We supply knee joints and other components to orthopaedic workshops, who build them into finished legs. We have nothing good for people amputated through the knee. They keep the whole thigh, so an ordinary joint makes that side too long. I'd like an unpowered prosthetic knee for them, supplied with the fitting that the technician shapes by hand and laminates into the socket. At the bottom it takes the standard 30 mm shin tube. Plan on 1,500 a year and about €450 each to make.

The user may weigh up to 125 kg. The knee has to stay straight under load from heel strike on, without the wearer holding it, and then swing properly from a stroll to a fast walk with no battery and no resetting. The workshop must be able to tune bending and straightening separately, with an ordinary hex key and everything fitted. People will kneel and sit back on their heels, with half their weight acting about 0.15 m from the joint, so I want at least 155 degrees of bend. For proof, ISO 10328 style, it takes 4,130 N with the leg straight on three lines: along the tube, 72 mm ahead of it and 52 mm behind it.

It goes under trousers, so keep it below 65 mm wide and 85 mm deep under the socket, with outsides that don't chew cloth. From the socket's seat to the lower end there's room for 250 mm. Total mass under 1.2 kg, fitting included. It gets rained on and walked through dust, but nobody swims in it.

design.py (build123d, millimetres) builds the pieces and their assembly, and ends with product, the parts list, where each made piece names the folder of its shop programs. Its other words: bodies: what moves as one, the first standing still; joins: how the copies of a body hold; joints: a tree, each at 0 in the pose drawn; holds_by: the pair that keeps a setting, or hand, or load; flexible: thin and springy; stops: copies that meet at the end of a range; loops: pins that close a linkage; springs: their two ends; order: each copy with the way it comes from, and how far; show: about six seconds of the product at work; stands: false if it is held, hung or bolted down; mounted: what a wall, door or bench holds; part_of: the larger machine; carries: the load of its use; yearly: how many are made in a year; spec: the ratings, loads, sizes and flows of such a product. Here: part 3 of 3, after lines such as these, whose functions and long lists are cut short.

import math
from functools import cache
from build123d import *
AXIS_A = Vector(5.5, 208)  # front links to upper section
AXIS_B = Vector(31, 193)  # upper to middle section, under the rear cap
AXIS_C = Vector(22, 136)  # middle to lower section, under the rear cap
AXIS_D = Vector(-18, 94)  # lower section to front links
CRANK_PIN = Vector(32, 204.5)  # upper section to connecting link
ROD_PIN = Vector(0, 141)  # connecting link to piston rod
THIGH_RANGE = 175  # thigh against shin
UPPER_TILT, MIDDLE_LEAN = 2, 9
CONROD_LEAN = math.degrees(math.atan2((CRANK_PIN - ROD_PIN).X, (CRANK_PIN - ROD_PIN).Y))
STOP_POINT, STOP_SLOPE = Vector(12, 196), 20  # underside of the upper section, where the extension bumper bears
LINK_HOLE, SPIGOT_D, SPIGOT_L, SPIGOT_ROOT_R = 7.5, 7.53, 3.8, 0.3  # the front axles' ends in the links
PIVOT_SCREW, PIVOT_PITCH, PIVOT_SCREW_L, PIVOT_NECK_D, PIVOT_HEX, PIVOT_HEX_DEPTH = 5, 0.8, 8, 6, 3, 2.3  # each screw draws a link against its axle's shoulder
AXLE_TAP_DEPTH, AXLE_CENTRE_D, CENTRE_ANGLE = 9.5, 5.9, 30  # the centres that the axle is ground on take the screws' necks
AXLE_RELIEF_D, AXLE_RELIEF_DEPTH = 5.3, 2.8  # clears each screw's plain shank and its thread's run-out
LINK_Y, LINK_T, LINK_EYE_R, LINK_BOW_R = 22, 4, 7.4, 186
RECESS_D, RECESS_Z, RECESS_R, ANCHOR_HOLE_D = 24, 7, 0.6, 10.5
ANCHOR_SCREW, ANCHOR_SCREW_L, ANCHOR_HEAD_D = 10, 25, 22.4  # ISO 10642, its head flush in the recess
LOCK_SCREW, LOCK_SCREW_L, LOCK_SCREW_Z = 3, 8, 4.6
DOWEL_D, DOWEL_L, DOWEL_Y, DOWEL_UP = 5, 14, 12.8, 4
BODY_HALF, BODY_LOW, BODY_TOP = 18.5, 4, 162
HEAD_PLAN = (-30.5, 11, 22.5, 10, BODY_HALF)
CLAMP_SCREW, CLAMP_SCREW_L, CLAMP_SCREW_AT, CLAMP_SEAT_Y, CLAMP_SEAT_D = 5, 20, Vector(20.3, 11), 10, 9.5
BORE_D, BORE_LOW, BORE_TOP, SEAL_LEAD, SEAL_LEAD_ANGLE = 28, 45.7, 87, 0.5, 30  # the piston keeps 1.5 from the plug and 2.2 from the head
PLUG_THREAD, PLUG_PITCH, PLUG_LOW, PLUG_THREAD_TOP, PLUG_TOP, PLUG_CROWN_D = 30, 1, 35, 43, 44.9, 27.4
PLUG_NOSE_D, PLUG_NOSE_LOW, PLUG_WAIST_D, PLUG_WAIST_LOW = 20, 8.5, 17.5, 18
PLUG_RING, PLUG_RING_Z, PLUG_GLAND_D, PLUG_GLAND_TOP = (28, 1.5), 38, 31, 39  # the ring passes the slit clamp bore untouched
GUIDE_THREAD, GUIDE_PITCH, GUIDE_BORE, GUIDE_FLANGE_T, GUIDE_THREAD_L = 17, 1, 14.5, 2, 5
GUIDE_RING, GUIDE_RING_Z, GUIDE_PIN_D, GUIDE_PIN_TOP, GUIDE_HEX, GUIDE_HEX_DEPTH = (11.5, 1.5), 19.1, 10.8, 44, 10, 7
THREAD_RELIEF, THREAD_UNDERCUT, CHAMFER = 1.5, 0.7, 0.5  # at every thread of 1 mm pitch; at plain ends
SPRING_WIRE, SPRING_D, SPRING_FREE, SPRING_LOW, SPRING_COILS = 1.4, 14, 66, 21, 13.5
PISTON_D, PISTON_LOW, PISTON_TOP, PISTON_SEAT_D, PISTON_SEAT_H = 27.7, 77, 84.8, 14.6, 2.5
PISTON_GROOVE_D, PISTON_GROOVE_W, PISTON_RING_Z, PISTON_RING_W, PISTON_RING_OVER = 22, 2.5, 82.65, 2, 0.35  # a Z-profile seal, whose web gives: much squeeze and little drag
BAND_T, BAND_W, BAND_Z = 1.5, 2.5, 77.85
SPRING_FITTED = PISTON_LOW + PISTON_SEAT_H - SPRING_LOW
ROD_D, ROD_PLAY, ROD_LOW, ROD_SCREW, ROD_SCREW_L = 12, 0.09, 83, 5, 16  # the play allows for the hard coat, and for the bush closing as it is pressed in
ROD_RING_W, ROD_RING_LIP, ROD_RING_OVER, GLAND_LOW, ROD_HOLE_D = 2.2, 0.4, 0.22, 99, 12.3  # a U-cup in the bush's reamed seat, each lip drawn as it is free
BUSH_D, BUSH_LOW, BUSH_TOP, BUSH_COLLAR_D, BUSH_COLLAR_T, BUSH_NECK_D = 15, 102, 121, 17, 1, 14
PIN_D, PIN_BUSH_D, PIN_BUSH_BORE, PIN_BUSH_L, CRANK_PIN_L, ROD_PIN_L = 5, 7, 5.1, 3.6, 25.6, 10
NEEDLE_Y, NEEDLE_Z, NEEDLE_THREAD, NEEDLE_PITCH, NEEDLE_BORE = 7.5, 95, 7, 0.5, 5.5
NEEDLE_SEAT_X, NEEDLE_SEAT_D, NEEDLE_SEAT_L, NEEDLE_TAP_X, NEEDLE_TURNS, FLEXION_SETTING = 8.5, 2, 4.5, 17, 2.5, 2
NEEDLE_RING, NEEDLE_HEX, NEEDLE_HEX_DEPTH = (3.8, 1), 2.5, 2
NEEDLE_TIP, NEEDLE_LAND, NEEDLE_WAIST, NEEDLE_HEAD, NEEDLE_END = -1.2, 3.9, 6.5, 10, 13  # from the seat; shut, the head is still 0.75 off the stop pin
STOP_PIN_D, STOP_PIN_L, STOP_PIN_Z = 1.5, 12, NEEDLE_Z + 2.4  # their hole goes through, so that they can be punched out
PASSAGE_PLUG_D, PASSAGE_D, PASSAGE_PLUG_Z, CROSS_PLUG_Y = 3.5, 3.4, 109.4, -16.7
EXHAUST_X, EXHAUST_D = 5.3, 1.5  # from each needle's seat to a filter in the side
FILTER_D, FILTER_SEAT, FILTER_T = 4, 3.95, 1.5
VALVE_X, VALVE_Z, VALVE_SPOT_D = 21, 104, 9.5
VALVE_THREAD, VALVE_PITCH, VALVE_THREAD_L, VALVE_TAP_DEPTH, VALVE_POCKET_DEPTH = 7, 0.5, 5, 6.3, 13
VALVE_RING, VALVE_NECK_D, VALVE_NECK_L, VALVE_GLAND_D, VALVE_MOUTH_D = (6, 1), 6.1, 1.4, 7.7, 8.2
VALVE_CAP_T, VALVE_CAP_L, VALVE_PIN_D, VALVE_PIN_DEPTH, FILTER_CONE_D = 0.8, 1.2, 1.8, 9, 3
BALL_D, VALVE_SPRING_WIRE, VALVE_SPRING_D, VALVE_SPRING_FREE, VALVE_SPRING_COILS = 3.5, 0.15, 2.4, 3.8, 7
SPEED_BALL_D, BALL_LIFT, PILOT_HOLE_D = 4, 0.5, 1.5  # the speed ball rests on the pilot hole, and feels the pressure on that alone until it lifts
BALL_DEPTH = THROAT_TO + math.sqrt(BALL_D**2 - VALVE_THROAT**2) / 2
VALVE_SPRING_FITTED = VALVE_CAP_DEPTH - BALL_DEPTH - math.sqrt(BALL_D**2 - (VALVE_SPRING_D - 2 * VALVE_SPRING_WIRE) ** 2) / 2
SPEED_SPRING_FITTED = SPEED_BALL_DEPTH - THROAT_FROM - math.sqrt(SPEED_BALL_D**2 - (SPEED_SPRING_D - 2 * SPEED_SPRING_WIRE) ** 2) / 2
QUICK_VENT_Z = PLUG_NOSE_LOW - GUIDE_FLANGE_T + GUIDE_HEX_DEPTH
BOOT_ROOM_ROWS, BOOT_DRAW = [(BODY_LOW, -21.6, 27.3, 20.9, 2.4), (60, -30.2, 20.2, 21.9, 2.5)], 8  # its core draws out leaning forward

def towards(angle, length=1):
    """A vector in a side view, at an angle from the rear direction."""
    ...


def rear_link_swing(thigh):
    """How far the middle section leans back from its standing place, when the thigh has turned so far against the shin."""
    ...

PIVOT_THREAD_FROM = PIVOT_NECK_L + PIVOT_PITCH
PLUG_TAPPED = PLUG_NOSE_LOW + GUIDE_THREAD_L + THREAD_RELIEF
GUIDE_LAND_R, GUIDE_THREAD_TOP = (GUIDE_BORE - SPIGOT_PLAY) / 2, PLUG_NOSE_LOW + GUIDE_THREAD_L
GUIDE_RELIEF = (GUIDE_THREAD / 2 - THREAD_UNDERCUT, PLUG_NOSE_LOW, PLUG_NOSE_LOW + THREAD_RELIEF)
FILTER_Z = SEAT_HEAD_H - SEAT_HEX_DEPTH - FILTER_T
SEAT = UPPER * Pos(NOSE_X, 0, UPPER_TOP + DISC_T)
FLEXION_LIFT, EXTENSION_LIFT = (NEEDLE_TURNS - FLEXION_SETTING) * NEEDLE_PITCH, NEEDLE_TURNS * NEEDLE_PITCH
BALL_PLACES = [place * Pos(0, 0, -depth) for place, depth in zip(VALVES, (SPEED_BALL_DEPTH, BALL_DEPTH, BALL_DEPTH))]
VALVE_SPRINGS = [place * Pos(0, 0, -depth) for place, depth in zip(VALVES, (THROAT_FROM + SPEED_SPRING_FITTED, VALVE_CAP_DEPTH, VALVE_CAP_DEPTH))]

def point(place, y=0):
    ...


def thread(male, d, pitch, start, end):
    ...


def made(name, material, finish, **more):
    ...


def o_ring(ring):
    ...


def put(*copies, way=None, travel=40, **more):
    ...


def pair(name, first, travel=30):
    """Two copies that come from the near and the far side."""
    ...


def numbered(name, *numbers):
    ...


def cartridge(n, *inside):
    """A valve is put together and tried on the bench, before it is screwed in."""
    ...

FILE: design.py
NEAR, FAR, ABOVE, BELOW, BEHIND, AHEAD = (0, -1, 0), (0, 1, 0), (0, 0, 1), (0, 0, -1), (1, 0, 0), (-1, 0, 0)
SEAT_UP, ROOF_UP, MIDDLE_BACK, ALONG_CONROD = (point(towards(a)) for a in (90 - UPPER_TILT, 90 + STOP_SLOPE, -MIDDLE_LEAN, 90 - CONROD_LEAN))
ALLOY, LINK_STEEL, TRACK_STEEL, CASE_STEEL = "aluminium 7075-T6", "stainless steel 420", "bearing steel 100Cr6", "case-hardening steel 16MnCr5"
SATIN, BLUE = "#c4c9c8 anodised aluminium", "#14286e plastic"
FULL_FLEXION = round(THIGH_RANGE - rear_link_swing(THIGH_RANGE), 3)  # axis B's share of the 175 degrees; axis C gives the rest
SEATS, CAPS = ([f"Speed {part}-1", *numbered(f"Valve {part}", 1, 2)] for part in ("seat", "cap"))
CARTRIDGE_THREAD = thread(True, VALVE_THREAD, VALVE_PITCH, (0, 0, -VALVE_NECK_L), (0, 0, -VALVE_THREAD_L))
BALL_BODIES = ["speed valve", "air inlet", "quick vent"]
BALL_WAYS = [BEHIND, AHEAD, ABOVE]
BALL_LIFTS = [BALL_LIFT, *[round(VALVE_PIN_DEPTH - BALL_DEPTH - BALL_D / 2, 2)] * 2]
NEEDLE_BODIES = ["flexion needle", "extension needle"]
NEEDLE_RANGES = [[-360 * lift / NEEDLE_PITCH, 360 * (NEEDLE_TURNS - lift / NEEDLE_PITCH)] for lift in (FLEXION_LIFT, EXTENSION_LIFT)]
USER_WEIGHT, PROOF_LOAD, PEAK_BAR = 125 * 9.81, 4130, 20
KNEELING = 90  # N m on the flexion stop: half the user's weight, sitting back at 0.15 m
LOAD_LINES = (0, -72, 52)

# The knee has no motor, board or cable. Its air circuit, with a filter in each of its five mouths:
#   flexion:   the lower chamber empties up the riser, through the flexion needle and, side by side with it, the speed valve; the upper chamber fills through the air inlet
#   extension: the upper chamber empties through the extension needle; the lower chamber fills through the quick vent
# The speed valve's orifice passes 0.13 mm2 in a stroll; its ball snaps shut at 0.65 bar. Each needle meters up to 0.25 mm2 in 1.6 turns, and fully open passes 1.6 mm2.
# The piston strokes 30.6 mm, 27 of them in a stride's 65 degrees. As delivered the air brakes flexion with 0.3 N m in a stroll (45 degrees in 0.7 s), 1.4 in ordinary
# (60 in 0.35 s) and 2.2 in fast walking (65 in 0.2 s); fast walking gets 3.2 N m with the needle shut, and next to none with it open.
product = {
    "name": "Four-bar pneumatic prosthetic knee with lamination anchor",
    "yearly": 1500,
    "part_of": "leg prosthesis",
    "stands": False,
    "mounted": ["Clamp sleeve-1"],
    "pieces": {
        **made("Lower section", ALLOY, SATIN, threads=[
            thread(False, PLUG_THREAD, PLUG_PITCH, (0, 0, PLUG_GLAND_TOP), (0, 0, BORE_LOW - THREAD_RELIEF)),
            *[thread(False, NEEDLE_THREAD, NEEDLE_PITCH, (HEAD_PLAN[2], y, NEEDLE_Z), (NEEDLE_TAP_X, y, NEEDLE_Z)) for y in (-NEEDLE_Y, NEEDLE_Y)],
            *[thread(False, VALVE_THREAD, VALVE_PITCH, (VALVE_X - VALVE_NECK_L, y, VALVE_Z), (VALVE_X - VALVE_TAP_DEPTH, y, VALVE_Z)) for y in (-NEEDLE_Y, NEEDLE_Y)]]),
        **made("Upper section", ALLOY, SATIN),
        **made("Middle section", ALLOY, SATIN),
        **made("Front link", LINK_STEEL, "#626766 stainless steel"),
        **made("Front axle", CASE_STEEL, "chrome", threads=[
            thread(False, PIVOT_SCREW, PIVOT_PITCH, *[(0, 0, side * (LINK_Y + SPIGOT_L - depth)) for depth in (AXLE_RELIEF_DEPTH, AXLE_TAP_DEPTH)]) for side in (1, -1)]),
        **made("Pivot screw", "stainless steel 316", "polished stainless steel", threads=[thread(True, PIVOT_SCREW, PIVOT_PITCH, (0, 0, -PIVOT_THREAD_FROM), (0, 0, -PIVOT_SCREW_L))]),
        **made("Rear axle", TRACK_STEEL, "chrome"),
        **made("Thrust washer", "acetal (POM)", "#d2b061 plastic"),
        **made("Pilot washer", "acetal (POM)", "black plastic"),
        **made("Rear cap", "PA6", BLUE),
        **made("Extension bumper", "TPU", "black rubber"),
        **made("Flexion bumper", "TPU", "black rubber"),
        **made("Anchor", "stainless steel 316", "stainless steel"),
        **made("Seat disc", "stainless steel 303", "polished stainless steel"),
        **made("Connecting link", LINK_STEEL, "stainless steel"),
        **made("Link bush", "phosphor bronze", "bronze"),
        **made("Crank pin", TRACK_STEEL, "blackened steel"),
        **made("Piston rod", ALLOY, "#55585a anodised aluminium"),
        **made("Piston", "aluminium 6061-T6", "aluminium"),
        **made("Rod bush", "phosphor bronze", "bronze"),
        **made("Base plug", ALLOY, "anodised aluminium", threads=[
            thread(True, PLUG_THREAD, PLUG_PITCH, (0, 0, PLUG_GLAND_TOP), (0, 0, PLUG_THREAD_TOP)),
            thread(False, GUIDE_THREAD, GUIDE_PITCH, (0, 0, PLUG_NOSE_LOW), (0, 0, PLUG_TAPPED))]),
        **made("Spring guide", "aluminium 6061-T6", "anodised aluminium", threads=[
            thread(True, GUIDE_THREAD, GUIDE_PITCH, (0, 0, GUIDE_RELIEF[2]), (0, 0, GUIDE_THREAD_TOP)),
            thread(False, VALVE_THREAD, VALVE_PITCH, (0, 0, QUICK_VENT_Z + VALVE_NECK_L), (0, 0, QUICK_VENT_Z + VALVE_TAP_DEPTH))]),
        **made("Extension spring", "spring steel", "steel"),
        **made("Needle", "brass C360", "brass", threads=[thread(True, NEEDLE_THREAD, NEEDLE_PITCH, (0, 0, NEEDLE_HEAD), (0, 0, NEEDLE_END))]),
        **made("Valve seat", "brass C360", "brass", threads=[CARTRIDGE_THREAD]),
        **made("Valve cap", "brass C360", "brass"),
        **made("Speed seat", "brass C360", "brass", threads=[CARTRIDGE_THREAD]),
        **made("Speed cap", "brass C360", "brass"),
        **made("Valve spring", "stainless steel 304", "stainless steel"),
        **made("Speed spring", "stainless steel 304", "stainless steel"),
        **made("Clamp sleeve", "aluminium 6061-T6", "#17191b anodised aluminium"),
        **made("Cover shell", "ABS", "#eef1f0 plastic"),
        **made("Cover skin", "TPU", BLUE),
        **made("Cover boot", "TPU", BLUE),
        **made("Badge", "ABS", "#cfd6d8 plastic"),
        "Needle bearing": {"bought": "full-complement drawn cup needle bearing HN1010, 10 x 14 x 10, greased, C0 11.1 kN", "material": TRACK_STEEL, "finish": "steel", "grams": 4.6},
        "Anchor dowel": {"bought": f"hardened dowel pin ISO 8734 {DOWEL_D}x{DOWEL_L} C1", "material": LINK_STEEL, "finish": "stainless steel"},
        "Anchor screw": {"bought": f"ISO10642 M{ANCHOR_SCREW}x{ANCHOR_SCREW_L}", "finish": "zinc steel"},  # class 10.9 in zinc flake, drawn to 25 kN
        "Lock screw": {"bought": f"ISO4026 M{LOCK_SCREW}x{LOCK_SCREW_L}", "finish": "stainless steel"},
        "Rod pin": {"bought": f"ISO2338 {PIN_D}x{ROD_PIN_L}"},
        "Stop pin": {"bought": f"slotted spring pin ISO 8752 {STOP_PIN_D}x{STOP_PIN_L} A2", "material": "stainless spring steel 301", "finish": "stainless steel"},
        "Piston screw": {"bought": f"ISO7380 M{ROD_SCREW}x{ROD_SCREW_L}"},
        "Clamp screw": {"bought": f"ISO4762 M{CLAMP_SCREW}x{CLAMP_SCREW_L}", "finish": "zinc steel"},  # class 12.9 in zinc flake, for its 10 N m
        "Piston ring": {"bought": f"double-acting pneumatic piston seal, Z profile, {BORE_D} x {PISTON_GROOVE_D} x {PISTON_RING_W}, NBR 70, greased", "material": "rubber NBR", "finish": "black rubber"},
        "Rod ring": {"bought": f"pneumatic rod lip seal, miniature U-cup, {ROD_D} x {BUSH_D} x {ROD_RING_W}, NBR 70, greased", "material": "rubber NBR", "finish": "black rubber"},
        "Plug ring": o_ring(PLUG_RING),
        "Guide ring": o_ring(GUIDE_RING),
        "Needle ring": o_ring(NEEDLE_RING),
        "Valve ring": o_ring(VALVE_RING),
        "Guide band": {"bought": f"slit PTFE piston guide ring {BORE_D} x {BORE_D - 2 * BAND_T:g} x {BAND_W}", "material": "PTFE", "finish": "grey plastic", "flexible": True},
        "Valve ball": {"bought": f"BALL {BALL_D}", "finish": "stainless steel"},
        "Speed ball": {"bought": f"BALL {SPEED_BALL_D}", "finish": "stainless steel"},
        "Passage plug": {"bought": f"BALL {PASSAGE_PLUG_D}", "finish": "stainless steel"},
        "Air filter": {"bought": f"sintered bronze filter disc {FILTER_D} x {FILTER_T}, 40 micron", "material": "sintered bronze", "finish": "bronze"},
    },
    "bodies": {
        "shin": ["Lower section-1"],
        "front links": [*numbered("Front link", 1, 2), *numbered("Front axle", 1, 2), *numbered("Pivot screw", 1, 2, 3, 4), *numbered("Thrust washer", 1, 2, 3, 4)],
        "upper section": ["Upper section-1", *numbered("Needle bearing", 1, 2, 3, 4), *numbered("Pilot washer", 1, 2), "Anchor-1", "Seat disc-1",
                          *numbered("Anchor dowel", 1, 2), "Anchor screw-1", "Lock screw-1", "Crank pin-1"],
        "middle section": ["Middle section-1", *numbered("Rear axle", 1, 2), "Rear cap-1", "Extension bumper-1"],
        "connecting link": ["Connecting link-1", *numbered("Link bush", 1, 2, 3)],
        "piston": ["Piston rod-1", "Rod pin-1", "Piston-1", "Piston ring-1", "Guide band-1", "Piston screw-1"],
        **{body: [f"Needle-{n}", f"Needle ring-{n}"] for n, body in enumerate(NEEDLE_BODIES, 1)},
        **{body: [copy] for body, copy in zip(BALL_BODIES, ("Speed ball-1", "Valve ball-1", "Valve ball-2"))},
    },
    "joins": [
        *[[f"Needle bearing-{n}", section, "press"] for n, section in enumerate(["Upper section-1"] * 4 + ["Lower section-1"] * 4, 1)],
        *[[f"Pilot washer-{n}", f"Needle bearing-{n + 2}", "press"] for n in (1, 2, 3, 4)],
        *[[copy, "Upper section-1", "press"] for copy in (*numbered("Anchor dowel", 1, 2), "Crank pin-1")],
        *[[copy, "Lower section-1", "press"] for copy in ("Rod bush-1", *numbered("Stop pin", 1, 2), *numbered("Passage plug", 1, 2, 3, 4), *numbered("Air filter", 4, 5))],
        *[[copy, "Middle section-1", "press"] for copy in numbered("Rear axle", 1, 2)],
        ["Extension bumper-1", "Middle section-1", "glue"],
        ["Flexion bumper-1", "Lower section-1", "glue"],
        *[[copy, "Connecting link-1", "press"] for copy in numbered("Link bush", 1, 2, 3)],
        *[[axle, link, "press"] for axle in numbered("Front axle", 1, 2) for link in numbered("Front link", 1, 2)],
        ["Rod pin-1", "Piston rod-1", "press"],
        *[[copy, seat, "press"] for copies in (CAPS, numbered("Air filter", 1, 2, 3)) for copy, seat in zip(copies, SEATS)],
        # these are locked and sealed with a medium-strength anaerobic compound and can be undone
        *[[f"Pivot screw-{n}", f"Front axle-{(n + 1) // 2}", "glue"] for n in (1, 2, 3, 4)],
        *[[copy, "Piston rod-1", "glue"] for copy in ("Piston-1", "Piston screw-1")],
        ["Lock screw-1", "Anchor-1", "glue"],
        ["Rear cap-1", "Middle section-1", "snap"],
        *[["Clamp sleeve-1", "Lower section-1", how] for how in ("snap", "clamp")],
        ["Cover skin-1", "Cover shell-1", "overmould"],
        ["Badge-1", "Cover shell-1", "glue"],
        ["Cover boot-1", "Cover shell-1", "snap"],
    ],
    "joints": [
        {"name": "lower front axis", "type": "hinge", "on": "shin", "moves": "front links", "at": point(AXIS_D), "axis": FAR},
        {"name": "lower rear axis", "type": "hinge", "on": "shin", "moves": "middle section", "at": point(AXIS_C), "axis": FAR},
        # this is the turn about axis B; thigh against shin is this plus the lower rear axis, 0 to 175 degrees
        # nothing holds it: the wearer's thigh and the swing of the shin move it, and the spring brings it back
        {"name": "knee", "type": "hinge", "on": "middle section", "moves": "upper section", "at": point(AXIS_B), "axis": FAR, "range": [0, FULL_FLEXION], "holds_by": "load"},
        {"name": "crank pin", "type": "hinge", "on": "upper section", "moves": "connecting link", "at": point(CRANK_PIN), "axis": FAR},
        {"name": "piston stroke", "type": "slide", "on": "shin", "moves": "piston", "at": [0, 0, BUSH_LOW], "axis": BELOW},
        *[{"name": body, "type": "screw", "on": "shin", "moves": body, "at": [NEEDLE_SEAT_X, y, NEEDLE_Z], "axis": BEHIND, "pitch": NEEDLE_PITCH,
           "range": turns, "holds_by": [f"Needle ring-{n}", "Lower section-1"]}
          for n, body, y, turns in zip((1, 2), NEEDLE_BODIES, (-NEEDLE_Y, NEEDLE_Y), NEEDLE_RANGES)],
        # each ball lies free in its chamber, between the air and its spring
        *[{"name": body, "type": "slide", "on": "shin", "moves": body, "at": list(place.position), "axis": way, "range": [0, lift], "holds_by": "load"}
          for body, place, way, lift in zip(BALL_BODIES, BALL_PLACES, BALL_WAYS, BALL_LIFTS)],
    ],
    "loops": [
        {"between": ["upper section", "front links"], "at": point(AXIS_A), "axis": FAR},
        {"between": ["connecting link", "piston"], "at": point(ROD_PIN), "axis": FAR},
    ],
    "stops": [
        {"joint": "knee", "at": 0, "between": ["Upper section-1", "Extension bumper-1"]},
        {"joint": "knee", "at": FULL_FLEXION, "between": ["Middle section-1", "Lower section-1"]},
        *[{"joint": body, "at": end, "between": [f"Needle-{n}", stop]}
          for n, body, turns in zip((1, 2), NEEDLE_BODIES, NEEDLE_RANGES) for end, stop in zip(turns, ("Lower section-1", f"Stop pin-{n}"))],
    ],
    "springs": [
        {"copy": "Extension spring-1", "from": ["shin", [0, 0, SPRING_LOW]], "to": ["piston", [0, 0, SPRING_LOW + SPRING_FITTED]]},
        {"copy": "Speed spring-1", "from": ["shin", list((VALVE_SPRINGS[0] * Pos(0, 0, SPEED_SPRING_FITTED)).position)], "to": ["speed valve", list(VALVE_SPRINGS[0].position)]},
        *[{"copy": f"Valve spring-{n}", "from": ["shin", list(VALVE_SPRINGS[n].position)], "to": [BALL_BODIES[n], list((VALVE_SPRINGS[n] * Pos(0, 0, VALVE_SPRING_FITTED)).position)]} for n in (1, 2)],
    ],
    # "opened" O-rings are stretched over their lands, and the "poured" skin is injected round the shell
    "order": [
        put("Lower section-1"),
        *pair("Needle bearing", 7), *pair("Needle bearing", 5), *pair("Pilot washer", 3),
        put("Rod ring-1", way=ABOVE, travel=70),
        put("Rod bush-1", way=ABOVE, travel=70),
        put(*numbered("Passage plug", 1, 2, 3), way=ABOVE, travel=60),
        put("Passage plug-4", way=NEAR, travel=10),
        *pair("Air filter", 4, 10),
        put("Flexion bumper-1", way=AHEAD, travel=15),
        *[step for n in (1, 2) for step in (
            {"group": f"needle {n}", "steps": [put(f"Needle-{n}"), put(f"Needle ring-{n}", in_place="opened")]},
            put(f"@needle {n}", way=BEHIND, travel=25))],
        *pair("Stop pin", 1),
        cartridge(1, "Speed spring-1", "Speed ball-1"), cartridge(2, "Valve ball-1", "Valve spring-1"),
        *[put(f"@valve {n}", way=BEHIND, travel=20) for n in (1, 2)],
        {"group": "rod", "steps": [
            put("Connecting link-1"), *pair("Link bush", 1, 10), put("Link bush-3", way=NEAR, travel=10),
            put("Piston rod-1", way=BELOW, travel=20), put("Rod pin-1", way=NEAR, travel=15)]},
        put("@rod", way=ABOVE, travel=75),
        {"group": "piston", "steps": [put("Piston-1"), put("Piston ring-1", in_place="opened"), put("Guide band-1", in_place="opened")]},
        put("@piston", way=BELOW, travel=90),
        put("Piston screw-1", way=BELOW, travel=100),
        {"group": "plug", "steps": [put("Base plug-1"), put("Plug ring-1", in_place="opened")]},
        put("@plug", way=BELOW, travel=50),
        {"group": "guide", "steps": [put("Spring guide-1"), put("Guide ring-1", in_place="opened"), cartridge(3, "Valve ball-2", "Valve spring-2"), put("@valve 3", way=BELOW, travel=25)]},
        put("Extension spring-1", way=BELOW, travel=80),
        put("@guide", way=BELOW, travel=45),
        {"group": "middle", "steps": [put("Middle section-1"), put("Extension bumper-1", way=ROOF_UP, travel=20)]},
        put("@middle", path=[[-2.4, 0, 1.4], [0, 0, 13.6], [14.5, 0, 9.8], [12, 0, 5], [0, 0, 70]]),  # down over the hook, then forward until the ledge is under the lip
        put("Rear axle-1", way=NEAR, travel=45),
        {"group": "upper", "steps": [
            put("Upper section-1"), put("Anchor dowel-1", "Anchor dowel-2", way=SEAT_UP), *pair("Needle bearing", 1), *pair("Needle bearing", 3), *pair("Pilot washer", 1)]},
        put("@upper", way=ALONG_CONROD, travel=40),
        put("Rear axle-2", way=NEAR, travel=45),
        put("Crank pin-1", way=NEAR),
        put("Front axle-1", "Front axle-2", way=NEAR, travel=60),
        *pair("Thrust washer", 1), *pair("Thrust washer", 3), *pair("Front link", 1),
        *pair("Pivot screw", 1, 15), *pair("Pivot screw", 3, 15),
        {"group": "cover", "steps": [put("Cover shell-1"), put("Cover skin-1", in_place="poured"), put("Badge-1", way=AHEAD, travel=10)]},
        put("@cover", path=[[0, 0, -14], [5.3, 0, -14], [0, 0, -100]]),
        put("Cover boot-1", way=point(towards(BOOT_DRAW - 90)), travel=60),
        put("Clamp sleeve-1", way=BELOW),
        put("Clamp screw-1", way=NEAR),
        put("Rear cap-1", way=MIDDLE_BACK),
        *[put(copy, way=SEAT_UP) for copy in ("Seat disc-1", "Anchor-1", "Anchor screw-1")],
        put("Lock screw-1", way=point(towards(-UPPER_TILT)), travel=20),
    ],
    "show": [{"move": {"knee": 113}, "seconds": 0.9}, {"move": {"knee": 0}, "seconds": 0.9}, {"move": {"knee": 135}, "seconds": 1.2},
             {"move": {"knee": 171.5}, "seconds": 1.2}, {"move": {"knee": 0}, "seconds": 1.8}],
    "carries": [{"on": ["Anchor-1"], "newtons": USER_WEIGHT}],
    "spec": {
        "grams": 1010,
        "size": [None, 55, 333],
        # the socket's laminate carries the load into the anchor's base; the shin tube takes it at the sleeve and the base plug
        "loads": [*[{"on": "Anchor-1", "newtons": PROOF_LOAD, "way": BELOW, "at": [x, 0, SEAT.position.Z + RECESS_Z]} for x in LOAD_LINES],
                  {"joint": "knee", "newton_metres": KNEELING}, {"in": "Lower section-1", "bar": PEAK_BAR}],
        "flows": [
            {"of": "air", "bar": PEAK_BAR, "in": [8, 0, 60], "out": [EXHAUST_X, FILTER_T + 1 - BODY_HALF, NEEDLE_Z], "open": {"flexion needle": NEEDLE_RANGES[0][1]}, "shut": {"flexion needle": NEEDLE_RANGES[0][0], "speed valve": BALL_LIFT}},
            {"of": "air", "bar": PEAK_BAR, "in": [8, 0, 60], "out": [VALVE_X + FILTER_Z - 0.5, -NEEDLE_Y, VALVE_Z], "open": {"speed valve": 0}, "shut": {"flexion needle": NEEDLE_RANGES[0][0], "speed valve": BALL_LIFT}},
            {"of": "air", "bar": PEAK_BAR, "in": [10, 0, (PISTON_TOP + BORE_TOP) / 2], "out": [EXHAUST_X, BODY_HALF - FILTER_T - 1, NEEDLE_Z], "open": {"extension needle": 0}, "shut": {"extension needle": NEEDLE_RANGES[1][0]}},
        ],
    },
}
